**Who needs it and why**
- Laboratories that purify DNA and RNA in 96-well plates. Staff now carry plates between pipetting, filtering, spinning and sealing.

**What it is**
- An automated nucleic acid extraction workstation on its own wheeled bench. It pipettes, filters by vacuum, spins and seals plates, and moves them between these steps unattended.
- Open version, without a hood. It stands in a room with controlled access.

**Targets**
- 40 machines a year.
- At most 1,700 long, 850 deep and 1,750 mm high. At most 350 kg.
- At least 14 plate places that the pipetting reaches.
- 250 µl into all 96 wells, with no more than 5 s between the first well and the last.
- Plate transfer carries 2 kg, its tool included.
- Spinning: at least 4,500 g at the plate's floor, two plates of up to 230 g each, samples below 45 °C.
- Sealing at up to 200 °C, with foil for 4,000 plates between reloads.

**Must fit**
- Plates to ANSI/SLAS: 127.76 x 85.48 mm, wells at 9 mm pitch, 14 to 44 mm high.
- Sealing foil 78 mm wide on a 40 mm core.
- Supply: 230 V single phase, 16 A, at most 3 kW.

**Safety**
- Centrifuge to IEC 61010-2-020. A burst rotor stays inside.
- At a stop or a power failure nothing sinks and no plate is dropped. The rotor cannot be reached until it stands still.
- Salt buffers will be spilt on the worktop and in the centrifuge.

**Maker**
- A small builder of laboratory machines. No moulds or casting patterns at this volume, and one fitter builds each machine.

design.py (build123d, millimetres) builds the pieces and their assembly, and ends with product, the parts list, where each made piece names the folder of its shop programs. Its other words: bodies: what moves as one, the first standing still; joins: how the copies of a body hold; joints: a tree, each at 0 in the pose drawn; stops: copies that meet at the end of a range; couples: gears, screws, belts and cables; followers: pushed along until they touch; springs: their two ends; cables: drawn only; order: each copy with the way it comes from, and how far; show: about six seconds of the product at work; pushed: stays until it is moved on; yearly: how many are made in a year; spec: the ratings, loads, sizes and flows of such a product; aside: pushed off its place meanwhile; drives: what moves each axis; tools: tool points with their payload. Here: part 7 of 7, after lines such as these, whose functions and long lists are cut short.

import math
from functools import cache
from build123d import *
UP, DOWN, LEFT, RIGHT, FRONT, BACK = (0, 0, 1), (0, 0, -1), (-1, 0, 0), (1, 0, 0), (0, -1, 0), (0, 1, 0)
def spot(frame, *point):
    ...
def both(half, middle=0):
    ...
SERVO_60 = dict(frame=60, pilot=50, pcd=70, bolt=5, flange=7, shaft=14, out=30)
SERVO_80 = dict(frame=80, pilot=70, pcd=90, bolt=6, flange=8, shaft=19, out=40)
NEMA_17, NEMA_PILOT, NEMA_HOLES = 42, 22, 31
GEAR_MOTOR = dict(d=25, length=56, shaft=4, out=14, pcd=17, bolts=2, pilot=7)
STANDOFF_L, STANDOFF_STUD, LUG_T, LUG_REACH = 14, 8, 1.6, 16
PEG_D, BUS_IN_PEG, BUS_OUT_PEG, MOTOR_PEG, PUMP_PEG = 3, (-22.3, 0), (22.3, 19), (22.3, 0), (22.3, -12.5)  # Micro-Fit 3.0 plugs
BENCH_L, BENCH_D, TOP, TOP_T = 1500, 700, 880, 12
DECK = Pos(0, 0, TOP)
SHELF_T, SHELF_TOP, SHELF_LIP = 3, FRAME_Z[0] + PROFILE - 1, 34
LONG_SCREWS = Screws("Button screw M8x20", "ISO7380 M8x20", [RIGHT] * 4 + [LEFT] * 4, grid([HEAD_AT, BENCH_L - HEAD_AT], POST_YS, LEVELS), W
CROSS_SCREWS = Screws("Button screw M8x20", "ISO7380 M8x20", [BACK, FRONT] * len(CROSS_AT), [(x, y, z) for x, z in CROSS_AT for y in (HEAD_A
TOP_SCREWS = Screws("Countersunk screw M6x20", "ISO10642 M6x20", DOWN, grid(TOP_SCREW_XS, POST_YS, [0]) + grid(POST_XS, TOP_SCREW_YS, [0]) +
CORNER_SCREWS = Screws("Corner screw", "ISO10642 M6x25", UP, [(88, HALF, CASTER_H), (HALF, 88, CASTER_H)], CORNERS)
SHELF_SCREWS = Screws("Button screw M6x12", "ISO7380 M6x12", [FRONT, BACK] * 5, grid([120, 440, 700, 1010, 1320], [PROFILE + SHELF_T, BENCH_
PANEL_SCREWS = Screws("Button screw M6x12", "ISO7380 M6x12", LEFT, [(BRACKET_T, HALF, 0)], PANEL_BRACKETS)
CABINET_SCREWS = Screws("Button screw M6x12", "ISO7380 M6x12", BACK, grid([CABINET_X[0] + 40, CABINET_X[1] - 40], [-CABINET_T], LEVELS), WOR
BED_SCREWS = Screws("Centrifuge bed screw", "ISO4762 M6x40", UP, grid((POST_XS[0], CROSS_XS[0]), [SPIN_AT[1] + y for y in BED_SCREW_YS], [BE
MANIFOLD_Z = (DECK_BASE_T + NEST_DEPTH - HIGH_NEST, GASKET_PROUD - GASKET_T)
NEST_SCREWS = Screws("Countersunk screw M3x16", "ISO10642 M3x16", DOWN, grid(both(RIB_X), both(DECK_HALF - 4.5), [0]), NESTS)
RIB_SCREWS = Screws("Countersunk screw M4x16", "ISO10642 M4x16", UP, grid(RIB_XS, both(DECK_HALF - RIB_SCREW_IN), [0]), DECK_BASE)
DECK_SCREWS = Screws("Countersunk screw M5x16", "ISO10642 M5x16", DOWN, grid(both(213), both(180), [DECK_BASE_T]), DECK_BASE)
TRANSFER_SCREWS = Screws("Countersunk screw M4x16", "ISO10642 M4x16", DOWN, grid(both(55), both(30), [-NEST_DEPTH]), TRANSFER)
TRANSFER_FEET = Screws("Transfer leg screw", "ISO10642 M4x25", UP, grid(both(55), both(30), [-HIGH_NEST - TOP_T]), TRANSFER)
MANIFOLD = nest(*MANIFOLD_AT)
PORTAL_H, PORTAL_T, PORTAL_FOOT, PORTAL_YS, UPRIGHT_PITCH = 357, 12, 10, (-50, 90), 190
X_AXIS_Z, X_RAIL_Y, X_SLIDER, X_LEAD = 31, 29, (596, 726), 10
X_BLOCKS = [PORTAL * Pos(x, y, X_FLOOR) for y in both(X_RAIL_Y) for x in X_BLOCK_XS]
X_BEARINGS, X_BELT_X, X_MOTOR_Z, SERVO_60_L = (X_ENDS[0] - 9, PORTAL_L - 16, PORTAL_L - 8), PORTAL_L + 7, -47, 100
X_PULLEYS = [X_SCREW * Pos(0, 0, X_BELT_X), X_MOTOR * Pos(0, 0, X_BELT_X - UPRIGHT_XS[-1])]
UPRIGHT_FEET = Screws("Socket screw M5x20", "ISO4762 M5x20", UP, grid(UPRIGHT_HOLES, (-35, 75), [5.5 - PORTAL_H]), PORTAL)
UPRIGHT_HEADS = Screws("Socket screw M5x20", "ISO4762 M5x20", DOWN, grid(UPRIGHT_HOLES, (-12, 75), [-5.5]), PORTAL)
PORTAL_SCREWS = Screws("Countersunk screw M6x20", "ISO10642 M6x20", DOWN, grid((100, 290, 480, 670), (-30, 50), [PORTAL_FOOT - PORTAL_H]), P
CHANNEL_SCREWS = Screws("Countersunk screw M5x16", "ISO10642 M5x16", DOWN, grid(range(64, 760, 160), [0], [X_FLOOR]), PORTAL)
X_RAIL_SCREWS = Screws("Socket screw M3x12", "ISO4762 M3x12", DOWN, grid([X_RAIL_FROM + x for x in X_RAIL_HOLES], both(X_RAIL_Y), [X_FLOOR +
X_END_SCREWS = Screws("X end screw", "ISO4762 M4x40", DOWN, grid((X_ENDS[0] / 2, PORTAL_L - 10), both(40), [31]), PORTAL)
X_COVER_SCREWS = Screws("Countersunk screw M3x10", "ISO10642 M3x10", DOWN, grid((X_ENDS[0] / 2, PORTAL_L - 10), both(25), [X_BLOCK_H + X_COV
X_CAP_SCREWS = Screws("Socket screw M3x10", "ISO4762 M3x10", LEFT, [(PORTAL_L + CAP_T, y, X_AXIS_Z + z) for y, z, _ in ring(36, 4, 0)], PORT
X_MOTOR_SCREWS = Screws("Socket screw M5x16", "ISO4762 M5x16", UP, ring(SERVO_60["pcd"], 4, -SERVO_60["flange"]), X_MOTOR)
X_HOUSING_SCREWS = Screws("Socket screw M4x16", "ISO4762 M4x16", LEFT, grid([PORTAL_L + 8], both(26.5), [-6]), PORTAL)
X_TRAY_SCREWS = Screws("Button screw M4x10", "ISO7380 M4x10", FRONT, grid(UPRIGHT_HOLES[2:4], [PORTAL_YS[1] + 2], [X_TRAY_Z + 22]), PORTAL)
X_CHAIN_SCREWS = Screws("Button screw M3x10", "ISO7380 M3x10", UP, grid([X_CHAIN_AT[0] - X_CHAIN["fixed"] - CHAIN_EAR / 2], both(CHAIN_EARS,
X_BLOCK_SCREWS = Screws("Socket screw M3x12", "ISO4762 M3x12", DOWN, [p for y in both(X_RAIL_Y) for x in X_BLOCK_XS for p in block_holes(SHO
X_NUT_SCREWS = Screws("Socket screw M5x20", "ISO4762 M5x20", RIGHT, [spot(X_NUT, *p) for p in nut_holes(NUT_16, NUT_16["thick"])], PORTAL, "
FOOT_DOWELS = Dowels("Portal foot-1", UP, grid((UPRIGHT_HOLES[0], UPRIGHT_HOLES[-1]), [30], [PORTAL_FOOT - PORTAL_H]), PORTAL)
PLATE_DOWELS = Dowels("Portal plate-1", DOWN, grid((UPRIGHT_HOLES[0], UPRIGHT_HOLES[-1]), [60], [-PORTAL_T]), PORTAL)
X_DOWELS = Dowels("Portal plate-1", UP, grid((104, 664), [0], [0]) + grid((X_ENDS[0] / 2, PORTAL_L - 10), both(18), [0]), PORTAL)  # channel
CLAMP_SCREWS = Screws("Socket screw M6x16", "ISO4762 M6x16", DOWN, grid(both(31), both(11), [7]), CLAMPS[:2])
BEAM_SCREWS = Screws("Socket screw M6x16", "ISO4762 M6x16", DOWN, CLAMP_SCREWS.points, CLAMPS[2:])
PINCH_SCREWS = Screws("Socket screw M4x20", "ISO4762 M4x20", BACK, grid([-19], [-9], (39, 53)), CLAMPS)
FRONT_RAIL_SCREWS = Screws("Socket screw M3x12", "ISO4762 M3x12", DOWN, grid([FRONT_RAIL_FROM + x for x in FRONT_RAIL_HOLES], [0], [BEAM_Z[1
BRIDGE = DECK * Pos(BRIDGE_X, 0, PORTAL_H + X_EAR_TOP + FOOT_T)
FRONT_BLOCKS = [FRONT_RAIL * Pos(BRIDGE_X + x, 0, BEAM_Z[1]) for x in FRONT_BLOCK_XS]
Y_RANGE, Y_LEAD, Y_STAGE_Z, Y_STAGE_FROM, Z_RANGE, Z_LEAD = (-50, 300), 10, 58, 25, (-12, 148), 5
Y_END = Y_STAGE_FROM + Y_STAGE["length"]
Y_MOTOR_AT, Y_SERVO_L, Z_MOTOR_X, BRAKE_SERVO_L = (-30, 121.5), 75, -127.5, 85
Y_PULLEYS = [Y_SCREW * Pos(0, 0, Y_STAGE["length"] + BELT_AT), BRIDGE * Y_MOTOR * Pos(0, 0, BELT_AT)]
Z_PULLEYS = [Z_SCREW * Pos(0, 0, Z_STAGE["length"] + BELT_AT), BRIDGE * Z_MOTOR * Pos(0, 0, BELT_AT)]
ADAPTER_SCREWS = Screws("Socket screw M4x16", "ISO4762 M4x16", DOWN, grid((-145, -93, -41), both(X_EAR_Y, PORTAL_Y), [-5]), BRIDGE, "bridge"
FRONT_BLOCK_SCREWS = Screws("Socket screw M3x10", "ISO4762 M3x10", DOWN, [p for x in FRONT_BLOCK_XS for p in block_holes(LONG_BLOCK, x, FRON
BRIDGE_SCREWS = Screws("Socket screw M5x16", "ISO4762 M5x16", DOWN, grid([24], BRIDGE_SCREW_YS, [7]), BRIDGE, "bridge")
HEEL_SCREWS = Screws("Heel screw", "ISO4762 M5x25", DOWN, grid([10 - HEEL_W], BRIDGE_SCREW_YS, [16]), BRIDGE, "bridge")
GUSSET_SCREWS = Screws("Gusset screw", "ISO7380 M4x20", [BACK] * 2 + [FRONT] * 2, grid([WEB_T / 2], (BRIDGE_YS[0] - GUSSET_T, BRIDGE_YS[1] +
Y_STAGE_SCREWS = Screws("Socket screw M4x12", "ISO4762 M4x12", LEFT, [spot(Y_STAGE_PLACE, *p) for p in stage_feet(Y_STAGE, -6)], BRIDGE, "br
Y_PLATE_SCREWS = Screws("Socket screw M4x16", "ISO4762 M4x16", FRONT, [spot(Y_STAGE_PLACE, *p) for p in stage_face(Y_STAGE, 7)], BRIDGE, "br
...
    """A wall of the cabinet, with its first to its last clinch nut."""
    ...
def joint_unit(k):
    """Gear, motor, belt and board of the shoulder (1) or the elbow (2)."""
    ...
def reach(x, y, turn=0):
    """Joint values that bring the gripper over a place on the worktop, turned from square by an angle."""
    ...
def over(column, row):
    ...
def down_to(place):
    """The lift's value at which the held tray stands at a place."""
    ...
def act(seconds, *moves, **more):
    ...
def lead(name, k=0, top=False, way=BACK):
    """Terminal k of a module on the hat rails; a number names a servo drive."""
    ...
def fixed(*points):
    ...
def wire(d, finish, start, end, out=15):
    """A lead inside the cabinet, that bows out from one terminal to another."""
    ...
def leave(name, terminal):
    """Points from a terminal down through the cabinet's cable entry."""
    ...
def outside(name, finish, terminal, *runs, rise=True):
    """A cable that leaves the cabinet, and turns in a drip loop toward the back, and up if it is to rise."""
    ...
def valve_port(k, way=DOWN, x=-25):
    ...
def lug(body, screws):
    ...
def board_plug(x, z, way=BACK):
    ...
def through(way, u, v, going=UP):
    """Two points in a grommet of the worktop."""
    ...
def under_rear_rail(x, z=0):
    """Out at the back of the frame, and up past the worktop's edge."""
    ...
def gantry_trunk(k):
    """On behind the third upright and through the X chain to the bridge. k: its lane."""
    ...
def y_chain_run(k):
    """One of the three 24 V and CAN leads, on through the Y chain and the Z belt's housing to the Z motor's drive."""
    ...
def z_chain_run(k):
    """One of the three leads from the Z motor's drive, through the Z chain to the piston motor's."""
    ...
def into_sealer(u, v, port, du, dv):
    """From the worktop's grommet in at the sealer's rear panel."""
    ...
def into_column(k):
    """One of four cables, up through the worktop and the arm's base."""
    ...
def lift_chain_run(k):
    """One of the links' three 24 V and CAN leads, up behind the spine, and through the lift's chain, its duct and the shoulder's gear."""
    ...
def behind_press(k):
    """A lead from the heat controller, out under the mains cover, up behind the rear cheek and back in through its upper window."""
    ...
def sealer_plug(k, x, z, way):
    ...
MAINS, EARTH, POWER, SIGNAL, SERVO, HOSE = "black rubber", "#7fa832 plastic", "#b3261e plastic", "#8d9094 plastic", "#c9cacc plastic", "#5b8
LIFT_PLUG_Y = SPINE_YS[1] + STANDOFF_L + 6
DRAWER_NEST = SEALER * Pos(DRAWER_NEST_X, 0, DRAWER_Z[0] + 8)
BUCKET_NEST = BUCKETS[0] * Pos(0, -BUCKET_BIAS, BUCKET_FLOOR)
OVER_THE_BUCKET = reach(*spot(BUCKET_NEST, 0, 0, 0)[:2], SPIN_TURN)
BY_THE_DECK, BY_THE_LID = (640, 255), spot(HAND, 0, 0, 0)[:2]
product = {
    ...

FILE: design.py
    "couples": [
        geared("x screw", "x", -360 / X_LEAD, "X screw-1", "X nut-1"), belted("x rotor", "x screw", ["Servo pulley-1", "Axis pulley-1"], "X belt-1"),
        geared("y screw", "y", -360 / Y_LEAD, "Y screw-1", "Y slider-1"), belted("y rotor", "y screw", ["Servo pulley-2", "Axis pulley-2"], "Y belt-1"),
        geared("z screw", "z", -360 / Z_LEAD, "Z screw-1", "Z slider-1"), belted("z rotor", "z screw", ["Axis pulley-4", "Axis pulley-3"], "Z belt-1"),
        geared("lead screw 1", "pistons", -360 / PISTON_LEAD, "Lead screw-1", "Lead nut-1"),
        belted("piston rotor", "lead screw 1", ["Piston pulley-1", "Lead pulley-1"], "Piston belt-1"),
        *[belted(f"lead screw {k}", "piston rotor", [f"Lead pulley-{k}", "Piston pulley-1"], f"Piston belt-{(k + 1) // 2}") for k in (2, 3, 4)],
        geared("lift screw", "lift", 360 / LIFT_LEAD, "Lift screw-1", "Lift nut-1"), belted("lift rotor", "lift screw", ["Axis pulley-6", "Axis pulley-5"], "Lift belt-1"),
        *[couple for k, name in ((1, "shoulder"), (2, "elbow")) for couple in (
            geared(f"{name} input", name, -GEAR_RATIO, f"Wave generator-{k}", f"Flexspline-{k}"), belted(f"{name} rotor", f"{name} input", [f"Joint pulley-{k}", f"Gear pulley-{k}"], f"Joint belt-{k}"))],
        belted("idler", "wrist", ["Lead pulley-5", "Wrist pulley-1"], "Wrist belt-1"), belted("wrist rotor", "idler", ["Wrist motor pulley-1", "Idler pulley-1"], "Idler belt-1"),
        *[{**belted(f"tensioner {k}", leads, [f"Tensioner roller-{k}", pulley], belt), "crossed": True}
          for k, leads, pulley, belt in ((1, "piston rotor", "Piston pulley-1", "Piston belt-1"), (2, "piston rotor", "Piston pulley-1", "Piston belt-2"), (3, "wrist", "Wrist pulley-1", "Wrist belt-1"))],
        {"follows": "pinion", "drive": "grip", "ratio": math.degrees(1 / GRIP_PITCH_R), "between": ["Pinion-1", "Rear rack-1"]},
        {"follows": "front jaw", "drive": "pinion", "ratio": math.radians(GRIP_PITCH_R), "between": ["Front rack-1", "Pinion-1"]},
        geared("drawer screw", "drawer", -360 / DRAWER_LEAD, "Drawer rotor-1", "Drawer nut-1"),
        {"follows": "pinch roller", "drive": "film feed", "between": ["Pinch roller-1", "Feed roller-1"], "friction": True},
    ],
    "drives": [
        drive("x", motor("X"), 360, 1080, 400), drive("y", motor("Y"), 360, 1080, 400), drive("z", motor("Z"), 360, 1080, 100, True),  # with the head's weight, Z presses the tips on: about 370 N
        drive("pistons", motor("Piston"), 650, 1900, 20),  # 96 seals drag with about 150 N; pushing the tips off takes 400 N more
        drive("lift", motor("Lift"), 180, 540, 200, True), drive("shoulder", motor("Joint", 1), 5.4, 18, 150), drive("elbow", motor("Joint", 2), 5.4, 18, 180),
        drive("wrist", motor("Wrist"), 0.4, 1.1, 360), drive("grip", motor("Gripper"), 20, 40, 40, True),
        drive("drawer", motor("Drawer"), 60, 100, 100), drive("platen", one("Air cylinder", "Air ram"), 400, 480, 100), drive("film feed", motor("Feed"), 0.12, 0.16, 360),
        drive("spindle", motor("Spindle"), 1.7, 5, 33000), drive("hatch", motor("Hatch"), 0.6, 1.2, 90), drive("lock", one("Lock", "Lock bolt"), 5, 10, 60), drive("index", one("Index lock", "Index bolt"), 5, 10, 60),
    ],
    "order": [
        loaded("Post-1"), put("@post-1"),
        *fit_bar("Long rail-1", RIGHT), *fit_bar("Long rail-3", RIGHT), *fit_bar("Post-2", RIGHT),
        *[step for k in range(1, 8) for step in fit_bar(f"Cross rail-{k}", BACK)],
        *fit_bar("Post-4", BACK), *fit_bar("Long rail-2", BACK), *fit_bar("Long rail-4", BACK), *fit_bar("Post-3", BACK),
        *drive_in(LONG_SCREWS), *drive_in(CROSS_SCREWS),
        put(some("Corner plate", 4), DOWN, 30), *drive_in(CORNER_SCREWS), put(some("Caster", 4), DOWN, 30),
        group("shelf", put("Right shelf"), put("Clinch nut-8", DOWN, 10), put("Gland-1", UP, 12), put("Gland nut-1", DOWN, 10)),
        put("Left shelf", UP, 60), put("@shelf", UP, 60), *drive_in(SHELF_SCREWS),
        group("worktop", put("Worktop"), put(some("Transfer leg", 4), UP, 30), *drive_in(TRANSFER_FEET), put(some("Grommet", len(WAYS)), UP, 20), put("Earth lug-4", DOWN, 10), *drive_in(WORKTOP_EARTH),
              put(some("Stop button", 2), UP, 60), put(some("Stop button nut", 2), DOWN, 50)),
        put("@worktop", UP, 50), *drive_in(TOP_SCREWS), put("Transfer nest", UP, 30), *drive_in(TRANSFER_SCREWS),
        group("deck", put("Deck base"), put(some("High rib", 4) + some("Low rib", 4), UP, 30), *drive_in(RIB_SCREWS)),
        put("@deck", UP, 30), *drive_in(DECK_SCREWS), group("manifold", put("Manifold"), put("Hose barb", DOWN, 30)), put("@manifold", UP, 100),
        put(some("Nest plate", 4), UP, 30), *drive_in(NEST_SCREWS), put("Manifold gasket", UP, 10),
        put(some("Tray", 7) + some("Filter plate", 2), UP, 20),
        group("x motor", put("Motor upright"), put(motor("X"), LEFT, 50), *drive_in(X_MOTOR_SCREWS), *fit_pulley("Servo", X_PULLEYS[1])),
        group("portal", put("Portal foot"), press_in(FOOT_DOWELS), put(some("Upright", 4), UP, 30), put("@x motor", UP, 30), *drive_in(UPRIGHT_FEET)),
        put(some("Portal dowel", 2), UP, 20), put("@portal", UP, 30), *drive_in(PORTAL_SCREWS),
        group("portal plate", put("Portal plate"), press_in(PLATE_DOWELS), press_in(X_DOWELS)), put("@portal plate", UP, 30), *drive_in(UPRIGHT_HEADS), put("X channel", UP, 30), *drive_in(CHANNEL_SCREWS),
        put(some("X rail", 2) + some("X block", 4), UP, 60), *screw_down(X_RAIL_SCREWS, some("X block", 4), X_BLOCKS, (-200, 0, 0)),
        group("x drive", put("X slider"), put(one("X screw", "X nut"), LEFT, 800), *drive_in(X_NUT_SCREWS),
              group("x thrust", put("X drive block"), put(rings("X", 2), RIGHT, 30), put(rings("X", 3), RIGHT, 30), put("X bearing cap", RIGHT, 10), *drive_in(X_CAP_SCREWS), put(some("Buffer", 3, 4), LEFT, 20)),
              put("@x thrust", RIGHT, 70), put(rings("X", 1), LEFT, 20), put("X lock nut", RIGHT, 30), *fit_pulley("Axis", X_PULLEYS[0]),
              group("x tail", put("X tail block"), put(some("Buffer", 2), RIGHT, 20)), put("@x tail", LEFT, 40)),
        put("@x drive", UP, 80), *drive_in(X_END_SCREWS, sunk=23), *drive_in(X_BLOCK_SCREWS, sunk=38), wound("X belt-1"),
        put("X housing", RIGHT, 50), *drive_in(X_HOUSING_SCREWS), put("X cover", UP, 30), *drive_in(X_COVER_SCREWS),
        put("X tray", BACK, 30), *drive_in(X_TRAY_SCREWS),
        put(some("Clamp", 2), UP, 30), *drive_in(CLAMP_SCREWS), put(some("Front post", 2), UP, 80),
        group("front beam", put("Front beam"), put(some("Clamp", 3, 4), DOWN, 30), *drive_in(BEAM_SCREWS)), put("@front beam", UP, 80), *drive_in(PINCH_SCREWS, sunk=12),
        put(one("Front rail") + some("Front block", 2), UP, 30), *screw_down(FRONT_RAIL_SCREWS, some("Front block", 2), FRONT_BLOCKS, (-200, 0, 0)),

        put("Front foot", UP, 20), *drive_in(FRONT_BLOCK_SCREWS), press_in(ADAPTER_DOWELS), put("Adapter", UP, 20), *drive_in(ADAPTER_SCREWS),
        put(chain_parts("X"), BACK, 60), *drive_in(X_CHAIN_SCREWS), put("X hanger", UP, 30), *drive_in(HANGER_SCREWS), *drive_in(X_CHAIN_ENDS),
        group("bridge", put("Bridge beam"), press_in(BEAM_DOWELS), press_in(FRONT_DOWELS), put("Gusset-1", FRONT, 20), put("Gusset-2", BACK, 20), *drive_in(GUSSET_SCREWS)), put("@bridge", UP, 30), *drive_in(BRIDGE_SCREWS), *drive_in(HEEL_SCREWS),
        group("y stage", put(one("Y stage", "Y slider", "Y screw")), put("Y motor plate", BACK, 40), *drive_in(Y_PLATE_SCREWS), put("Earth lug-6", FRONT, 10), *drive_in(BRIDGE_EARTH), put(motor("Y"), FRONT, 50), *drive_in(Y_MOTOR_SCREWS),
              *fit_pulley("Axis", Y_PULLEYS[0], 2), *fit_pulley("Servo", Y_PULLEYS[1], 2), wound("Y belt-1"), put("Y housing", BACK, 30), *drive_in(Y_HOUSING_SCREWS)),
        put("@y stage", LEFT, 50), *drive_in(Y_STAGE_SCREWS), put("Y tray", RIGHT, 50), *drive_in(Y_TRAY_SCREWS),
        group("z stage", put(one("Z stage", "Z slider", "Z screw")), put("Y carriage", RIGHT, 20), *drive_in(Z_STAGE_SCREWS)),
        put("@z stage", LEFT, 30), *drive_in(CARRIAGE_SCREWS),
        group("z drive", put("Z motor plate"), put(motor("Z") + one("Z socket"), DOWN, 40), *drive_in(Z_MOTOR_SCREWS)), put("@z drive", UP, 120), *drive_in(Z_PLATE_SCREWS),
        *fit_pulley("Axis", Z_PULLEYS[0], 3), *fit_pulley("Axis", Z_PULLEYS[1], 4), wound("Z belt-1"), put("Z housing", UP, 50), *drive_in(Z_HOUSING_SCREWS),
        put("Y chain bracket", UP, 30), *drive_in(ARM_BRACKET_SCREWS), put(chain_parts("Y"), RIGHT, 60), *drive_in(Y_CHAIN_SCREWS), *drive_in(Y_CHAIN_ENDS),
        put("Head bracket", LEFT, 20), *drive_in(HEAD_BRACKET_SCREWS), put(chain_parts("Z"), LEFT, 80), *drive_in(Z_CHAIN_SCREWS), *drive_in(Z_TONGUE_SCREW),
        put("Tip rack", UP, 20), put("Tips", UP, 70),
        group("head core", put("Cylinder block"), put(some("Tip cone", 96), DOWN, 20), put(some("Tip ring", 96), DOWN, 10), put(some("Cup seal", 96), UP, 10), put(some("Ejector spring", 4), UP, 30), put(some("Ejector rod", 4), UP, 80),
              put("Ejector plate", DOWN, 30), *drive_in(EJECTOR_SCREWS), put("Seal plate", UP, 30), *drive_in(BLOCK_SCREWS),
              group("pistons", put("Capture plate"), put(some("Piston", 96), UP, 70), put("Piston plate", UP, 10), *drive_in(CAPTURE_SCREWS),
                    *[put([f"Lead screw-{k}", f"Lead nut-{k}"], UP, 40) for k in range(1, 5)], *drive_in(LEAD_NUT_SCREWS),
                    *[put(rings(name, k), way, 40) for name, way in (("Lead foot", DOWN), ("Lead top", UP)) for k in range(1, 5)]),
              put("@pistons", UP, 70), put(some("Head pillar", 2), UP, 20),
              group("bearing plate", put("Bearing plate"), put("Buffer-5", DOWN, 20)),
              put("@bearing plate", UP, 60), *drive_in(HEAD_PILLAR_SCREWS), *[step for k in range(4) for step in fit_pulley("Lead", LEAD_PULLEYS[k], k + 1)], put(some("Stool leg", 2), UP, 20),
              group("piston motor", put("Stool plate"), put(motor("Piston"), UP, 40), *drive_in(PISTON_MOTOR_SCREWS), *fit_pulley("Piston", PISTON_PULLEY_AT, way=DOWN)),
              put("@piston motor", UP, 40), *drive_in(STOOL_SCREWS), wound("Piston belt-1"), wound("Piston belt-2"),
              *tension(1, LOW_TENSIONER_SCREW, HEAD, LEFT), put("Tensioner spacer", UP, 30), *tension(2, HIGH_TENSIONER_SCREW, HEAD, RIGHT), put("Back plate", RIGHT, 20), *drive_in(CORE_SCREWS)),
        put("@head core", UP, 320), press_in(HEAD_DOWELS), *drive_in(BACK_SCREWS), *drive_in(Z_CHAIN_ENDS),
        put("Hood", LEFT, 160), *drive_in(HOOD_SCREWS),
        group("column", put("Spine"), put(some("Lift rail", 2) + some("Lift block", 4), FRONT, 30), *screw_down(LIFT_RAIL_SCREWS, some("Lift block", 4), LIFT_BLOCKS, (0, 0, -140)),
              put(some("Lift stop", 4), FRONT, 20), *drive_in(LIFT_STOP_SCREWS), put(some("Buffer", 6, 7), UP, 20), put(some("Buffer", 8, 9), DOWN, 20),
              put(some("Standoff", 4), BACK, 20), put("Drive board-1", BACK, 20), *drive_in(LIFT_BOARD_SCREWS),
              group("lift nut", put("Lift carriage"), put(one("Lift screw", "Lift nut"), DOWN, 250), *drive_in(LIFT_NUT_SCREWS), put("Lift duct", UP, 40), *drive_in(DUCT_SCREWS)),
              {**put("@lift nut", FRONT, 90), "aside": {copy: [0, 0, -140] for copy in some("Lift block", 4)}}, *drive_in(LIFT_BLOCK_SCREWS), put("Lift chain plate", LEFT, 10), *drive_in(CHAIN_PLATE_SCREWS), put(chain_parts("Lift"), BACK, 40), *drive_in(LIFT_CHAIN_SCREWS), *drive_in(LIFT_CHAIN_ENDS),
              group("arm base", put("Arm base"), put(rings("Lift", 2), DOWN, 20), put(rings("Lift", 1), DOWN, 20), put("Lift bearing cap", DOWN, 10), *drive_in(LIFT_CAP_SCREWS),
                    put(motor("Lift"), UP, 60), *drive_in(LIFT_MOTOR_SCREWS)),
              put("@arm base", DOWN, 130), *drive_in(SPINE_FEET), put("Lift lock nut", DOWN, 30), *fit_pulley("Axis", LIFT_PULLEYS[0], 5), *fit_pulley("Axis", LIFT_PULLEYS[1], 6), wound("Lift belt-1"),
              group("column top", put("Column top"), put(rings("Lift", 3), DOWN, 20)), put("@column top", UP, 30), *drive_in(SPINE_HEADS),
              put("Column", UP, 600), *drive_in(COLUMN_SCREWS), put("Port panel", RIGHT, 20),
              put("Column strip", FRONT, 60), *drive_in(STRIP_SCREWS), put("Column cap", UP, 20), *drive_in(CAP_SCREWS)),
        put("Pedestal", UP, 20), put("@column", UP, 60), *drive_in(ARM_BOLTS), put("Belt cover", BACK, 10), *drive_in(BELT_COVER_SCREWS),
        group("links", put("Upper arm"), *joint_unit(1), *joint_unit(2), put("Shoulder", UP, 20), *drive_in(SHOULDER_SCREWS), put("Forearm", DOWN, 20), *drive_in(ELBOW_SCREWS),
              put("Joint bush-1", UP, 10), put("Joint bush-2", DOWN, 10), put("Wrist plug", UP, 10),
              group("wrist", put("Wrist deck"), put(rings("Wrist", 1), UP, 30), put(rings("Wrist", 2), UP, 30), put("Wrist shaft", DOWN, 50), put("Wrist lock nut", UP, 30), *fit_pulley("Wrist", WRIST_SHAFT),
                    put(one("Slip ring stator", "Slip ring rotor"), UP, 40), *drive_in(SLIP_SCREWS),
                    group("idler", put("Idler shaft"), put(rings("Idler", 1), UP, 40), put(rings("Idler", 2), UP, 40), put("Idler spacer", UP, 30), *fit_pulley("Lead", IDLER, 5), *fit_pulley("Idler", IDLER)), put("@idler", UP, 40),
                    group("wrist motor", put("Wrist plate"), put(motor("Wrist"), DOWN, 20), *drive_in(WRIST_MOTOR_SCREWS), *fit_pulley("Wrist motor", WRIST_DRIVE)), put("@wrist motor", UP, 40), *drive_in(WRIST_PLATE_SCREWS),
                    wound("Wrist belt-1"), *tension(3, WRIST_TENSIONER_SCREW, FORE, FRONT), wound("Idler belt-1"), put("Drive board-4", UP, 30), *drive_in(WRIST_BOARD_SCREWS)),
              put("@wrist", DOWN, 50), *drive_in(WRIST_DECK_SCREWS), put("Gripper case", DOWN, 20), *drive_in(FLANGE_SCREWS),
              group("gripper", put("Gripper base"), put(motor("Gripper"), UP, 50), *drive_in(GRIP_MOTOR_SCREWS), put(some("Jaw pin", 2), DOWN, 30), put("Pinion", DOWN, 20), put("Set screw", RIGHT, 6)),
              put("@gripper", DOWN, 40), *drive_in(GRIP_BASE_SCREWS), put(one("Rear rack", "Front rack"), DOWN, 20), put("Gripper plate", DOWN, 10), *drive_in(GRIP_PLATE_SCREWS),
              put("Finger-1", BACK, 20), put("Finger-2", FRONT, 20), *drive_in(REAR_FINGER_SCREWS), *drive_in(FRONT_FINGER_SCREWS), put("Finger pad-1", FRONT, 10), put("Finger pad-2", BACK, 10)),
        put("@links", FRONT, 50), *drive_in(HORN_SCREWS), put("Shoulder cover", UP, 10), *drive_in(SHOULDER_COVER_SCREWS),
        put(some("Bed bar", 2), DOWN, 30), put("Centrifuge bed", DOWN, 30), *drive_in(BED_SCREWS), put(some("Mount", 4), UP, 60),
        group("bowl", put("Spindle"), put(rings("Spindle", 1), DOWN, 140), put(one("Inner spacer", "Outer spacer"), DOWN, 130), put(rings("Spindle", 2), DOWN, 70), put("Spindle lock nut", DOWN, 60),  # the bearings go on warm
              put("Spindle housing", UP, 180), put("Shaft seal", UP, 90), put("Collar ring", UP, 110), put("Lantern", DOWN, 60),
              put("Index disc", DOWN, 90), put("Spindle set screw-3", RIGHT, 40, SPIN), put("Coupling", DOWN, 70), put("Spindle set screw-1", RIGHT, 40, SPIN),
              put(motor("Spindle"), DOWN, 50), *drive_in(SPIN_MOTOR_SCREWS), put("Spindle set screw-2", RIGHT, 40, SPIN),
              group("pot", put("Guard ring"), put("Bowl floor", DOWN, 20), put("Guard rim", UP, 30), put(one("Bowl probe", "Drain barb"), DOWN, 30)), put("@pot", UP, 120), *drive_in(HOUSING_SCREWS), put("Slinger", UP, 160)),
        put("@bowl", UP, 340), *drive_in(MOUNT_SCREWS), put(some("Catch sleeve", 4), DOWN, 50), *drive_in(CATCH_SCREWS), put(one("Index lock", "Index bolt"), UP, 20, SPIN * INDEX_AT), *drive_in(INDEX_SCREWS),
        *[group(f"bucket {k}", put(f"Bucket-{k}"), *[put(f"Bucket bush-{n + 1}", UP, 20, BUCKET_PINS[n]) for n in (2 * k - 2, 2 * k - 1)]) for k in (1, 2)],
        group("rotor", put("Yoke"), put("@bucket 1", FRONT, 70, SPIN), put("@bucket 2", BACK, 70, SPIN),
              *[step for k, place in enumerate(BUCKET_PINS) for step in (put(f"Bucket pin-{k + 1}", UP, 48, place), put(f"Pin washer-{k + 1}", DOWN, 10, place))], *drive_in(PIN_SCREWS)),
        put("@rotor", UP, 170), *drive_in(YOKE_SCREWS),
        group("hatch", put("Bowl top"), put("Shutter bush", UP, 10),
              group("hatch drive", put("Hatch stand"), put(motor("Hatch"), UP, 20), *drive_in(HATCH_MOTOR_SCREWS), put("Shutter hub", DOWN, 20), put("Shutter set screw", RIGHT, 14, SPIN)),
              put("@hatch drive", UP, 20), *drive_in(STAND_SCREWS), put("Shutter", DOWN, 20), *drive_in(SHUTTER_SCREWS), put(one("Lock", "Lock bolt"), UP, 20), *drive_in(LOCK_SCREWS), put("Lid", UP, 40), *drive_in(LID_SCREWS)),
        put("@hatch", UP, 14), *drive_in(GUARD_HEADS), put("Tray-8", RIGHT, 90),
        put(some("Riser", 4), UP, 10), *drive_in(RISER_SCREWS),
        group("sealer", put("Sealer base"), put(some("Drawer stop", 2), UP, 20), put(some("Foot", 4), DOWN, 20), put(one("Drawer rail", "Drawer block"), UP, 20), *screw_down(DRAWER_RAIL_SCREWS, one("Drawer block"), [DRAWER_BLOCK], (-100, 0, 0)),
              put("Heat controller", UP, 20), *drive_in(THERMOSTAT_SCREWS), put("Mains cover", UP, 70), *drive_in(MAINS_COVER_SCREWS), put("Earth lug-2", UP, 10), *drive_in(SEALER_EARTH),
              group("drawer drive", put(motor("Drawer") + one("Drawer nut")), put("Stepper bracket", DOWN, 50), *drive_in(DRAWER_MOTOR_SCREWS), put("Carrier", RIGHT, 80), *drive_in(DRAWER_NUT_SCREWS)),
              put("@drawer drive", UP, 40), *drive_in(BRACKET_SCREWS), *drive_in(CARRIER_SCREWS), put("Drawer", UP, 20), *drive_in(DRAWER_SCREWS),
              group("press", put(one("Air cylinder", "Air ram")), group("knife", put("Knife leaf"), put("Knife", LEFT, 10), *drive_in(KNIFE_SCREWS), put(some("Knife nut", 2), RIGHT, 10)),
                    put("@knife", LEFT, 30), *drive_in(LEAF_SCREWS), put("Press head", UP, 20), *drive_in(CYLINDER_SCREWS), put("Insulator", DOWN, 20),
                    group("platen", put("Platen"), put(some("Heater", 2) + one("Platen sensor"), BACK, 90), put(some("Set screw", 2, 4), UP, 10),
                          put(["Suction elbow-1", "Earth lug-5"], BACK, 10), *drive_in(PLATEN_EARTH)), put("@platen", DOWN, 20), *drive_in(PLATEN_SCREWS)),

              group("cheeks", put("Rear cheek"), put(one("Pinch axle", "Pinch roller", "Film bar"), FRONT, 30), *drive_in(PINCH_AXLE_SCREWS, only=BACK), *drive_in(FILM_BAR_SCREWS, only=BACK),
                    put(motor("Feed"), BACK, 30), *drive_in(FEED_MOTOR_SCREWS), put("Film chute", FRONT, 130), put("Feed roller", FRONT, 130), put("Set screw-5", DOWN, 10), put("Case pillar-2", BACK, 20), *drive_in(PILLAR_SCREWS, only=FRONT),
                    put("Anvil-1", FRONT, 30), put("@press", RIGHT, 180),
                    group("front cheek", put("Front cheek"), put(rings("Feed"), BACK, 20), put("Case pillar-1", FRONT, 20), *drive_in(PILLAR_SCREWS, only=BACK), put("Anvil-2", BACK, 20)), put("@front cheek", FRONT, 60),
                    *drive_in(PINCH_AXLE_SCREWS, only=FRONT), *drive_in(FILM_BAR_SCREWS, only=FRONT), *drive_in(ANVIL_SCREWS), *drive_in(PRESS_HEAD_SCREWS), put(some("Roll cradle", 2), UP, 50), *drive_in(CRADLE_SCREWS),
                    put(some("Standoff", 13, 20), BACK, 20), put(some("Drive board", 5, 6), BACK, 20), *drive_in(SEALER_BOARD_SCREWS)),
              bring("@cheeks", (-30, 0, 0), (0, 0, 280)), *drive_in(CHEEK_SCREWS), put(some("Table fan", 2), FRONT, 20), *drive_in(TABLE_FAN_SCREWS),
              group("table", put("Table post"), put("Film table", UP, 10), *drive_in(TABLE_SCREWS)), put("@table", LEFT, 490), *drive_in(POST_SCREWS),
              group("bezel", put("Bezel"), put("Screen", RIGHT, 20, SCREEN), put("Door switch", LEFT, 40), bring("Door spring", (0, 0, 20), (0, -10, 0), (20, 0, 0)), group("door", put("Door"), put("Door magnet", UP, 10)),
                    bring("@door", (0, 0, 8), (20, 0, 0)), put("Door pin-1", FRONT, 20), put("Door pin-2", BACK, 20)),
              put("@bezel", RIGHT, 200), put("Sealer rear", LEFT, 20), *drive_in(REAR_SCREWS),
              put(one("Sealer grommet") + some("Gland", 2, 3), LEFT, 12), put(some("Gland nut", 2, 3), RIGHT, 10),
              put("Sealer side", BACK, 20), put("Sealer hood", RIGHT, 640), *drive_in(CASE_SCREWS), *drive_in(SKIRT_SCREWS), *drive_in(BEZEL_SCREWS)),
        put("@sealer", UP, 30),
        group("roll", put("Roll spindle"), put("Roll hub-1", BACK, 50), put("Film roll", FRONT, 120), put("Roll hub-2", FRONT, 50), put(some("Hub set screw", 2), RIGHT, 20)), put("@roll", UP, 160),
        put("Earth lug-3", UP, 10), *drive_in(SHELF_EARTH),
        group("electrics", put("Electrics panel"), put(some("Clinch nut", 7), FRONT, 10),
              *fit_wall(0, 9, 11), *fit_wall(1, 12, 14), *fit_wall(2, 15, 15), *fit_wall(3, 16, 16),
              put("Fan", RIGHT, 20), *drive_in(FAN_SCREWS), bring("Isolator", (-30, 0, 0), (0, BOX_D, 0)), put("Isolator handle", RIGHT, 20), put("Cable entry", DOWN, 20), bring(ENTRY_SCREWS.names(), (0, 0, 30), (0, BOX_D, 0)),
              put(some("Hat rail", 2), BACK, 10), *drive_in(DIN_SCREWS), put("Earth lug-1", BACK, 10), *drive_in(EARTH_SCREW), put(one(*MODULES) + some("Servo drive", 2), BACK, 20),
              put(some("Standoff", 21, 24), BACK, 20), put("Output board", BACK, 20), *drive_in(OUTPUT_BOARD_SCREWS), put("Cabinet door", BACK, 20), *drive_in(BOX_SCREWS)),
        put("@electrics", FRONT, 250), *drive_in(CABINET_SCREWS),
        put(one("Compressor", "Vacuum pump", "Valve terminal") + some("Trap", 3), UP, 20), put(some("Level switch", 3), UP, 110), put("Vacuum filter", UP, 20), *drive_in(COMPRESSOR_SCREWS), *drive_in(PUMP_SCREWS), *drive_in(VALVE_SCREWS),
        put(some("Lead plug", 2), DOWN, 20),
        group("front panel", put("Front panel"), put(some("Panel bracket", 4) + some("Panel corner", 2), BACK, 40)),
        put("@front panel", FRONT, 80), *drive_in(PANEL_SCREWS),
    ],
    "followers": [{"joint": "ejector", "between": ["Ejector rod-1", "Capture plate-1"], "toward": 1}, {"joint": "tips", "between": ["Tips-1", "Ejector plate-1"], "pushed": True},
                  {"joint": "door", "between": ["Door-1", "Drawer-1"], "toward": 1}],
    "springs": [{"copy": f"Ejector spring-{k + 1}", "from": ["head", spot(HEAD, *p, SPRING_SEAT)], "to": ["ejector", spot(HEAD, *p, SPRING_SEAT + SPRING_L)]} for k, p in enumerate(EJECTOR_RODS)]
               + [{"copy": "Door spring-1", "from": ["bench", spot(DOOR_HINGE, (COIL_WIRE - COIL_D) / 2, COIL_YS[1] - COIL_WIRE, -COIL_LEG)], "to": ["door", spot(DOOR, COIL_LEG, COIL_YS[0] + COIL_WIRE, (COIL_D - COIL_WIRE) / 2)]}],
    "tools": [{"on": "Wrist shaft-1", "at": spot(HAND, 0, 0, 0), "payload_kg": 2}, {"on": "Cylinder block-1", "at": spot(HEAD, 0, 0, -BLOCK_H), "payload_kg": 0.5}],
    # Supply: 230 V 16 A at the mains inlet, through isolator and breaker to the logic supply and the contactor; earth to the cabinet, the shelf, the worktop, the bridge, the sealer's base and its platen.
    # 230 V switched, behind the contactor: two servo drives (X, Y 200 W), motor supply and, through the load contactor, compressor and heat controller (2 x 250 W). Behind a contactor of its own: the spindle drive (1 kW) with its brake resistor.
    # The load contactor's coil, on the logic supply, is wired through the standstill monitor: compressor and heaters have power only while the rotor stands still.
    # Each 230 V servo has a screened cable for phases and earth, and another for its encoder. The bowl's probe goes to the spindle drive, which ends a run at 40 C.
    # 24 V 5 A logic, always on: computer, Ethernet switch, fan, stop relay, standstill monitor. Of what moves, only the index bolt is on it, which so stays in at a stop.
    # 24 V 40 A motors, behind the contactor, in five fused branches with CAN, whose star is terminated at the fuse block:
    #   15 A: drive board 1, lift (4.2 A, peak 12.5 A) with its brake and absolute encoder, and the column's ports;
    #   15 A: drive boards 2 to 4, through the lift's chain by two single cores of 1.5 mm2 and a screened CAN pair from board 1, all made for chains:
    #     shoulder and elbow (2.9 A each, peak 9 A), wrist (1.3 A), each with its absolute encoder on RS-485; gripper with its A/B encoder and brake, through the slip ring;
    #   15 A: the drives built into the Z motor (4.2 A, peak 12.5 A, with its brake) and the piston motor (2.1 A, peak 6.3 A), by two single cores of 1.5 mm2 and a screened CAN pair, all made for chains;
    #   5 A: drive boards 5 and 6 in the sealer: drawer, film feed, cylinder switches, touch panel, and the table's fans on board 5's brake output;
    #   5 A: output board: platen and dump valves, vacuum valve, vacuum pump, hatch motor with its encoder, hatch lock, pressure and vacuum sensors.
    # Either stop button opens the stop relay, which at once drops the contactor and the servo drives' safe torque off, and tells the computer. Z, lift and gripper brakes close,
    # the hatch lock's spring keeps its bolt down, and the dead valves vent the pressing side and lift the platen.
    # The spindle makes a stop of category 1: its drive brakes it in 25 s into the resistor (12 kJ, 0.9 kW at most), and the delayed contacts then drop its contactor and safe torque off.
    # If the mains fail, it coasts to rest behind the locked hatch.
    # The dump valve's coil is wired through the sealer's door switch, so the platen cannot press with the door open.
    # The hatch lock's coil is wired through the standstill monitor, and its contacts go on from there into the spindle drive's safe torque off: the hatch opens only at rest, and only a locked rotor runs up.
    # An output of the computer switches the index bolt's coil, on the logic supply, through the standstill monitor too; two inputs read the bolt's contacts by the same cable.
    # The lock is drawn only once that bolt is in, and the rotor runs only once it is back.
    # Vacuum: from the pump through the changeover valve, either by filter, overflow bottle and waste bottle to the manifold, or to the platen, where the sensor must see the foil before the drawer goes in.
    # The three float switches lie in series on an input of the computer: a full bottle or an unplugged lead stops pump and dosing.
    "cables": [
        cable(ENTRIES["mains"], MAINS, fixed(*leave("mains", lead("Mains inlet", 2)), (*CORD_AT, SHELF_TOP + 40, DOWN), (*CORD_AT, SHELF_TOP - 20, DOWN), (CORD_AT[0], 420, 5, BACK), (CORD_AT[0], 900, 5, BACK))),
        cable(3, EARTH, fixed(lead("Mains inlet", 0), (670, 110, 630, DOWN), (686, 30, 600, FRONT)), lug("bench", EARTH_SCREW)),
        cable(ENTRIES["shelf earth"], EARTH, fixed(*leave("shelf earth", lead("Mains inlet", 1)), (700, 140, 170, (-1, 0, -1))), lug("bench", SHELF_EARTH)),
        outside("worktop earth", EARTH, lead("Mains inlet", 0, True), fixed((910, 270, 800, UP), (900, 215, 845, (-0.5, -1, 0.5))), lug("bench", WORKTOP_EARTH)),
        *[cable(4, MAINS, fixed(terminal, (900, 200 + 8 * k, 790, RIGHT), (1100, 200 + 8 * k, 740, (1, 0, -1))), via("bench", ISOLATOR, (10 - 20 * k, 10, 56, DOWN))) for k, terminal in enumerate((lead("Mains inlet", 3, True), lead("Breaker", 0, True)))],
        wire(4, MAINS, lead("Breaker", 2), lead("Contactor", 0)),
        wire(4, MAINS, lead("Breaker", 0), lead("Logic supply", 0), 25),
        wire(4, MAINS, lead("Contactor", 3), lead("Motor supply", 0), 35),
        wire(4, MAINS, lead("Contactor", 2), lead(1, 0, True)),
        wire(4, MAINS, lead("Contactor", 1), lead("Load contactor", 3, True)),
        wire(3, SIGNAL, lead("Standstill monitor", 0), lead("Load contactor", 4, True), 20),
        wire(4, MAINS, lead(1, 4), lead(2, 0), 5),
        wire(4, MAINS, lead("Breaker", 1), lead("Spindle contactor", 0, True), 40),
        wire(4, MAINS, lead("Spindle contactor", 3), lead("Spindle drive", 0), 5),
        wire(4, MAINS, lead("Spindle drive", 7), lead("Brake resistor", 1), 5),
        wire(3, POWER, lead("Logic supply", 0, True), lead("Stop relay", 1, True)),
        wire(3, POWER, lead("Logic supply", 1, True), lead("Standstill monitor", 1, True), 5),
        wire(3, POWER, lead("Stop relay", 0, True), lead("Contactor", 3, True)),
        wire(3, SIGNAL, lead("Stop relay", 1), lead("Computer", 1), 40),
        wire(3, SIGNAL, lead("Stop relay", 0), lead(1, 4, True), 25),
        wire(3, SIGNAL, lead(1, 4, True), lead(2, 0, True), 5),
        wire(3, SIGNAL, lead("Stop relay", 1), lead("Spindle contactor", 3, True), 20),
        wire(4, SIGNAL, lead("Stop relay", 1), lead("Spindle drive", 0, True), 30),
        wire(4, MAINS, lead("Standstill monitor", 1), lead("Spindle drive", 2, True), 45),
        wire(3, SIGNAL, lead("Standstill monitor", 0), board_plug(20, -24), 10),
        wire(4, SIGNAL, lead("Computer", 2, True), lead("Standstill monitor", 1, True), 45),
        wire(3, SIGNAL, lead("Standstill monitor", 0, True), lead("Spindle drive", 1, True), 35),
        wire(3, POWER, lead("Logic supply", 2, True), lead("Ethernet switch", 0, True)),
        wire(3, POWER, lead("Logic supply", 3, True), lead("Computer", 0, True), 30),
        *[cable(2, finish, fixed(lead("Logic supply", 2 + k), (740, 190 - 6 * k, 540, (-1, 0, -1))), via("bench", FAN, (4 * k - 32, 40, FAN_T, DOWN))) for k, finish in enumerate((POWER, MAINS))],
        wire(6, POWER, lead("Motor supply", 9, True), lead("Fuse block", 0, True), 35),
        wire(4, POWER, lead("Fuse block", 4), board_plug(-18, -2), 50),
        wire(4, SIGNAL, lead("Computer", 5, True), lead("Fuse block", 2, True)),
        wire(4, SIGNAL, lead("Computer", 0), lead("Ethernet switch", 2)),
        wire(4, SIGNAL, lead("Computer", 4), lead("Spindle drive", 6, True)),
        wire(4, SIGNAL, lead("Spindle drive", 2), lead(2, 3), 25), wire(4, SIGNAL, lead(2, 2), lead(1, 3), 25),
        *[outside(name, SIGNAL, board_plug(*plug), fixed((600, 300 + 12 * k, 260, LEFT), valve_port(k, x=0)), rise=False) for k, (name, plug) in enumerate((("platen valve", (20, 5)), ("vacuum valve", (20, 18)), ("sensors", (-22, -14))))],
        outside("stop", SIGNAL, lead("Stop relay", 0), fixed((1250, 270, 720, (1, -0.3, 0.3)), (STOP_AT[0][0], STOP_AT[0][1] - 3, TOP - STOP_DEPTH, UP))),
        cable(4, SIGNAL, fixed((STOP_AT[0][0], STOP_AT[0][1] + 3, TOP - STOP_DEPTH, DOWN), (1240, 255, 780, LEFT), (560, 255, 780, LEFT), (140, 120, 770, (-1, -0.5, 0)), (*STOP_AT[1], TOP - STOP_DEPTH, UP))),
        outside("compressor", MAINS, lead("Load contactor", 2, True), fixed((900, 400, 470, BACK), (930, 500, SHELF_TOP + 260, DOWN))),
        outside("pump", POWER, board_plug(*PUMP_PEG), fixed((940, 330, 220, (1, 0.7, 0)), (1000, 480, 220, BACK), (1032, 560, SHELF_TOP + 62, RIGHT)), rise=False),
        # air and vacuum
        cable(8, HOSE, fixed((695, 455, SHELF_TOP + 335, FRONT), (600, 400, 420, LEFT), (*spot(VALVES, 28, 0, VALVES_H + 70), DOWN))),
        cable(8, HOSE, via("bench", MANIFOLD, (0, 0, MANIFOLD_Z[0] - 20, DOWN)), fixed((*WAYS["vacuum"], TOP - 60, DOWN), (480, 260, 600, (-1, -0.2, -0.4))), via("bench", TRAPS[0], (TRAP_PORT, 0, TRAP_H, DOWN))),
        cable(8, HOSE, via("bench", TRAPS[0], (-TRAP_PORT, 0, TRAP_H, UP), (-60, 135, TRAP_H + 100, BACK)), via("bench", TRAPS[1], (-TRAP_PORT, 0, TRAP_H, DOWN))),
        cable(8, HOSE, via("bench", TRAPS[1], (TRAP_PORT, 0, TRAP_H + FILTER_H, UP), (140, 10, TRAP_H + FILTER_H + 50, RIGHT)), fixed(valve_port(3))),
        outside("level", SIGNAL, lead("Computer", 2), fixed((560, 300, 400, LEFT)), via("bench", TRAPS[0], (60, 40, TRAP_H + 50, (-1, -0.6, 0)), (0, 0, TRAP_H + 14, DOWN)), rise=False),
        *[cable(3, SIGNAL, via("bench", TRAPS[a], (0, 2, TRAP_H + 14, (0, 1, 1)), (0, 55, TRAP_H + 17, BACK)), via("bench", TRAPS[b], (0, -2, TRAP_H + 14, (0, 1, -0.5)))) for a, b in ((0, 2), (2, 1))],
        cable(8, HOSE, fixed(valve_port(7, UP), (520, 630, 360, (1, 0.3, 0)), (980, 630, 380, RIGHT), (1080, 450, SHELF_TOP + 150, DOWN))),
        *[cable(4, HOSE, fixed(valve_port(k, UP)), *into_sealer(-5, 3 - 6 * k, 2, 2.4 - 4.8 * k, 1.6),
                via("bench", SEALER, (70, 84 - 6 * k, 120, (1, 0, 1)), (150, 82, 190 + 10 * k, (1, 0, 0.5)), (225, 74, 208 + 12 * k, (1, -0.5, 0)), (PRESS_X - 30, 20, z, RIGHT))) for k, z in enumerate((CYLINDER_Z[0] + 14, CYLINDER_Z[1] - 14))],
        cable(4, HOSE, fixed(valve_port(2, UP)), *into_sealer(-1, -7, 2, 0, -2.8), via("bench", SEALER, (80, 90, 118, (1, 0, 1)), (215, 80, 230, (1, -0.5, 0)), (310, 53, 236, RIGHT)),
              via("platen", SEALER, (PRESS_X + 44, 53, 200, (0.4, 0, -1))), via("platen", SEALER * SUCTION_PORT, (0, -12, 5, BACK))),  # PTFE, for the platen's heat
        # gantry
        *[outside(("x power", "x encoder")[k], MAINS, lead(1, 2 + k, True), fixed((1100, 420, 700 - 10 * k, (1, 1, 0.3)), *under_rear_rail(1392 + 8 * k), (1392 + 8 * k, BENCH_D + 12, 1130, UP), (x + 8, 660, 1150, (-0.3, -1, 0)), (x, y, TOP + z - 30, UP))) for k, (x, y, z) in enumerate(X_PLUGS)],
        *[cable(5, MAINS, via("bench", DECK, (x, y, z, UP), (x - 14 + 14 * k, y, PORTAL_H + X_MOTOR_Z - SERVO_60["frame"] / 2, (k - 1, 0, 2)))) for k, (x, y, z) in enumerate(X_PLUGS)],
        outside("bridge earth", EARTH, lead("Mains inlet", 1, True), *gantry_trunk(0), via("bridge", BRIDGE, (-116, 660, 36, (0.1, -1, 0.4)), (-100, 596, 60, (0.4, -1, 0.1))), lug("bridge", BRIDGE_EARTH)),
        *[outside(name, SERVO, lead(2, 1 + k, True), *gantry_trunk(1 + k), via("bridge", BRIDGE, (-100 + 7 * k, 660, 70, (0.3, -1, 0.8)), (-80, 580, Y_MOTOR_AT[1] + 8 * k - 4, (0.3, -1, 0.2)), (Y_MOTOR_AT[0] - 36, Y_END + 19 - Y_SERVO_L, Y_MOTOR_AT[1] + 8 * k - 4, FRONT)))
          for k, name in enumerate(("y power", "y encoder"))],
        *[outside(name, MAINS, terminal, *gantry_trunk(3 + k), *y_chain_run(k)) for k, (name, terminal) in enumerate(zip(HEAD_LEADS, (lead("Fuse block", 3), lead("Motor supply", 9), lead("Computer", 3))))],
        *[cable(ENTRIES[name], MAINS, *z_chain_run(k)) for k, name in enumerate(HEAD_LEADS)],
        # arm
        outside("lift", MAINS, lead("Fuse block", 0), *into_column(0), via("bench", ARM, (30, 174, 100, UP), (14, LIFT_PLUG_Y, 130, (-0.5, -1, 0.5)))),
        outside("ports", SIGNAL, lead("Computer", 5), *into_column(1), via("bench", ARM, (22, 180, 110, UP), (4, LIFT_PLUG_Y, 140, (-0.5, -1, 0.5)))),
        cable(5, MAINS, via("bench", ARM, (-14, LIFT_PLUG_Y, 130, (0, 1, -1)), (-8, 172, 100, DOWN), (0, LIFT_MOTOR_Y, LIFT_MOTOR_Z + BRAKE_SERVO_L, DOWN))),
        cable(4, SIGNAL, via("bench", ARM, (57, 154, 84, LEFT), (40, 162, 130, (-0.3, 0.3, 1)), (20, LIFT_PLUG_Y, 160, (-1, -0.6, 0.3)))),
        *[outside(name, MAINS, terminal, *into_column(2 + k), *lift_chain_run(k)) for k, (name, terminal) in enumerate((("links plus", lead("Fuse block", 1)), ("links minus", lead("Motor supply", 8))))],
        cable(ENTRIES["head bus"], MAINS, via("bench", ARM * LIFT_BOARD, (*BUS_OUT_PEG, STANDOFF_L + 6, RIGHT)), via("bench", ARM, (46, 172, 155, UP)), *lift_chain_run(2)),
        *[cable(4, MAINS, via("upper arm", place, (JOINT_BOARD_X + 22, 0, JOINT_BOARD_Z + 6, RIGHT), (LINK_MID + 3, 0, 46, DOWN), (JOINT_MOTOR_X + JOINT_MOTOR["d"] / 2, 0, 28, LEFT))) for place in JOINTS],
        cable(5.5, MAINS, via("upper arm", JOINTS[0], (JOINT_BOARD_X + 18, 5, JOINT_BOARD_Z + 8, RIGHT), (UPPER_L / 2, 5, UPPER_H / 2, DOWN)), via("upper arm", JOINTS[1], (JOINT_BOARD_X + 18, 5, JOINT_BOARD_Z + 8, LEFT))),
        cable(5.5, MAINS, via("upper arm", JOINTS[1], (JOINT_BOARD_X - 20, 0, JOINT_BOARD_Z + 7, LEFT), (18, 0, 62, LEFT), (0, 0, 46, DOWN)),
              via("forearm", FORE, (0, 0, FORE_H - FLOOR_T, DOWN), (WRIST_BOARD_X - 22, 0, 17, RIGHT))),
        cable(3, MAINS, via("forearm", FORE, (WRIST_BOARD_X + 20, 0, 16, RIGHT), (WRIST_MOTOR_X - WRIST_MOTOR["d"] / 2, 0, 16, RIGHT))),
        cable(2.5, SIGNAL, via("forearm", FORE, (WRIST_BOARD_X - 12, 33, 19, (1, -0.3, 0.5)), (WRIST_BOARD_X + 24, 12, 24, (1, -0.3, -0.1)), (WRIST_MOTOR_X - WRIST_MOTOR["d"] / 2, 0, 10, RIGHT))),
        cable(3, MAINS, via("forearm", FORE, (WRIST_BOARD_X + 18, 20, 17, (1, 0.5, 0.5)), (WRIST_MOTOR_X, 33.5, 22, RIGHT), (IDLER_X, 28, 34, RIGHT), (FORE_L - 6, 4, SLIP_POST[1] + 3, (1, -1, 0)))),
        cable(3, MAINS, via("hand", WRIST, (0, 0, 10, DOWN)), via("hand", GRIP_MOTOR, (0, 0, -GEAR_MOTOR["length"], UP))),
        # sealer and centrifuge
        outside("sealer mains", MAINS, lead("Load contactor", 0, True), *into_sealer(3, 4, 0, 0, 0), via("bench", SEALER, (36, 74, 38, (1, -0.7, 0.7)), (50, 50, 44, FRONT), (50, 32, 40, FRONT))),
        cable(2.5, EARTH, via("bench", SEALER, (40, 32, 36, BACK), (38, 66, 36, BACK), (66, 82, 18, (0.3, 0.2, -1))), lug("bench", SEALER_EARTH)),
        cable(2.5, EARTH, behind_press(-1), via("platen", SEALER, (PRESS_X - 44, 52, 172, (0.6, 0, -1)), (PRESS_X - 28, 48, 150, DOWN)), lug("platen", PLATEN_EARTH)),
        *[cable(2.4, "#d9d4c4 plastic", behind_press(k),  # silicone, each in a glass sleeve: double insulation
                via("platen", SEALER, (x - 24, 53, 170, (0.5, 0, -1)), (x, 40, HEATER_Z, (0.5, -1, 0)))) for k, x in enumerate(x for middle in (*HEATER_XS, PRESS_X) for x in both(1.5, middle))],
        outside("sealer", SIGNAL, lead("Fuse block", 2), *into_sealer(3, -4, 1, 0, 1.7), via("bench", SEALER, (100, 88, 58, RIGHT), sealer_plug(0, *BUS_IN_PEG, RIGHT))),

        *[cable(2, SIGNAL, fixed(valve_port(4, UP, 2 * d)), *into_sealer(d - 0.5, 0, 1, d, -2.6),
                via("bench", SEALER, (110, 90, 16 + d, RIGHT), (330, 84, 16 + d, RIGHT), (430, 82 + d, 100, (1, 0, 1)), (DOOR_AT[0] - 6 + d, MAGNET_AT[1] + 13, MOUTH[1][1] + 5, FRONT))) for d in both(1.1)],
        cable(4, SIGNAL, via("bench", SEALER, sealer_plug(0, *BUS_OUT_PEG, RIGHT), sealer_plug(1, *BUS_IN_PEG, RIGHT))),
        cable(4, SIGNAL, via("bench", SEALER, sealer_plug(0, *MOTOR_PEG, (-1, 0.5, 0)), (140, 92, 70, LEFT), (DRAWER_LEAD_AT[0], 60, DRAWER_LEAD_AT[1], FRONT), (122, NEMA_17 / 2, 52, (0.3, -1, -0.5)))),
        cable(3, SIGNAL, via("bench", SEALER, sealer_plug(0, -20, -14, LEFT), (90, 60, 36, FRONT), (78, 20, 36, LEFT))),
        *[cable(2.5, SIGNAL, via("bench", SEALER, sealer_plug(0, 12 + 3 * k, 28, UP), (226 + 3 * k, 92, 170, (0.3, -0.3, 1)), (240 + 3 * k, 60, 191, FRONT), (240 + 3 * k, -60, 191, FRONT), (x - 30, -74, 170, (1, 0, -1)), (x, -74, z + TABLE_FAN_W / 2, DOWN)))
          for k, (x, z) in enumerate(TABLE_FAN_AT)],
        cable(4, SIGNAL, via("bench", SEALER, sealer_plug(1, *MOTOR_PEG, BACK), (250, 92, 120, (-0.5, 0, 1)), (FEED_X + NEMA_17 / 2, 82, FEED_Z, LEFT))),
        cable(3, SIGNAL, via("bench", SEALER, sealer_plug(1, -22.5, -9.5, BACK), (232, 90, 120, UP), (256, 76, 192, (1, -0.5, 0.5)), (PRESS_X - 30, 36, 205, RIGHT))),
        cable(3, SIGNAL, via("bench", SEALER, sealer_plug(1, *BUS_OUT_PEG, RIGHT), (400, 80, 90, (1, 0, 0.6)), (CASE_L + 6, 70, 165, (0.4, -0.3, 1))), via("bench", SEALER * SCREEN, (-7, 40, -25, (0.5, -0.5, 1)))),
        *[outside(name, SERVO, lead("Spindle drive", 1 + 2 * k, True), fixed((700, 350 + 10 * k, 560, LEFT)), via("bench", SPIN_MOTOR, (180, 0, z, LEFT), (SERVO_80["frame"] / 2, 0, z, LEFT))) for k, (name, z) in enumerate((("spindle power", -75), ("spindle encoder", -112)))],
        outside("bowl probe", SIGNAL, lead("Spindle drive", 4, True), fixed((700, 320, 600, LEFT), (260, 300, 720, (-1, 0, 0.3))), via("bench", SPIN, (*PROBE_AT, BOWL_UNDER - 18, UP))),
        outside("index", SIGNAL, lead("Standstill monitor", 1, True), fixed((560, 310, 700, LEFT)), via("bench", SPIN * INDEX_AT, (0, -40, 60, (0, 1, -0.3)), (0, 0, 34, DOWN))),
        cable(8, HOSE, via("bench", SPIN, (*DRAIN_AT, BOWL_UNDER - 20, DOWN)), via("bench", TRAPS[2], (-TRAP_PORT, 0, TRAP_H + 200, DOWN), (-TRAP_PORT, 0, TRAP_H, DOWN))),
        outside("hatch", SIGNAL, board_plug(11, 30), fixed((240, 300, 730, LEFT), *through("centrifuge", -3, 0), (40, 380, TOP + 130, (0, 1, 0.6))),
                via("bench", SPIN, (-LID_R - 12, 0, LID_Z[1] - 16, RIGHT), (-LID_R + 12, 0, LID_Z[1] - 16, RIGHT), (-10, 66, STAND_Z[1] + 10.5, RIGHT))),
        outside("lock", SIGNAL, lead("Standstill monitor", 0, True), fixed((240, 290, 740, LEFT), *through("centrifuge", 3, 0), (62, 330, TOP + 130, (0, 0.6, 1))), via("bench", SPIN * LOCK_AT, (12, 0, 22, LEFT))),
    ],
    "show": [
        act(1, {"film feed": 762}, z=Z_RANGE[1], lift=LIFT_RANGE[1], spindle=1080),
        act(1.2, drawer=-DRAWER_STROKE, spindle=2160),
        act(0.8, over(1, 0), reach(*BY_THE_DECK), platen=-PLATEN_STROKE, index=LOCK_STROKE, lock=LOCK_STROKE),
        act(1.2, z=25, platen=0, hatch=90),
        act(1.5, pistons=PISTON_STROKE - 2, drawer=0, hatch=180),
        act(1.2, reach(*spot(DRAWER_NEST, 0, 0, 0)[:2]), z=Z_RANGE[1]),
        act(0.4, lift=down_to(DRAWER_NEST) + 0.5), act(0.3, grip=JAW_STROKE), act(0.3, grip=0), act(0.4, lift=LIFT_RANGE[1]),
        act(0.6, reach(*BY_THE_DECK), over(1, 2)), act(0.8, reach(*BY_THE_LID)),
        act(0.7, OVER_THE_BUCKET, over(0, 2)),
        act(1, z=50, lift=down_to(BUCKET_NEST) + 0.5), act(1, pistons=0),
    ],
    "spec": {"size": [1507, 759, 1572], "grams": 308000, "volts": 230, "watts": 3000, "hot": {"Heater-1": 200, "Heater-2": 200},
             "flows": [{"of": "air", "bar": 0.8, "in": spot(MANIFOLD, 0, 0, MANIFOLD_Z[1] - 2), "out": spot(MANIFOLD, 0, 0, MANIFOLD_Z[0] - 18), "bore": 3.5}]},
}
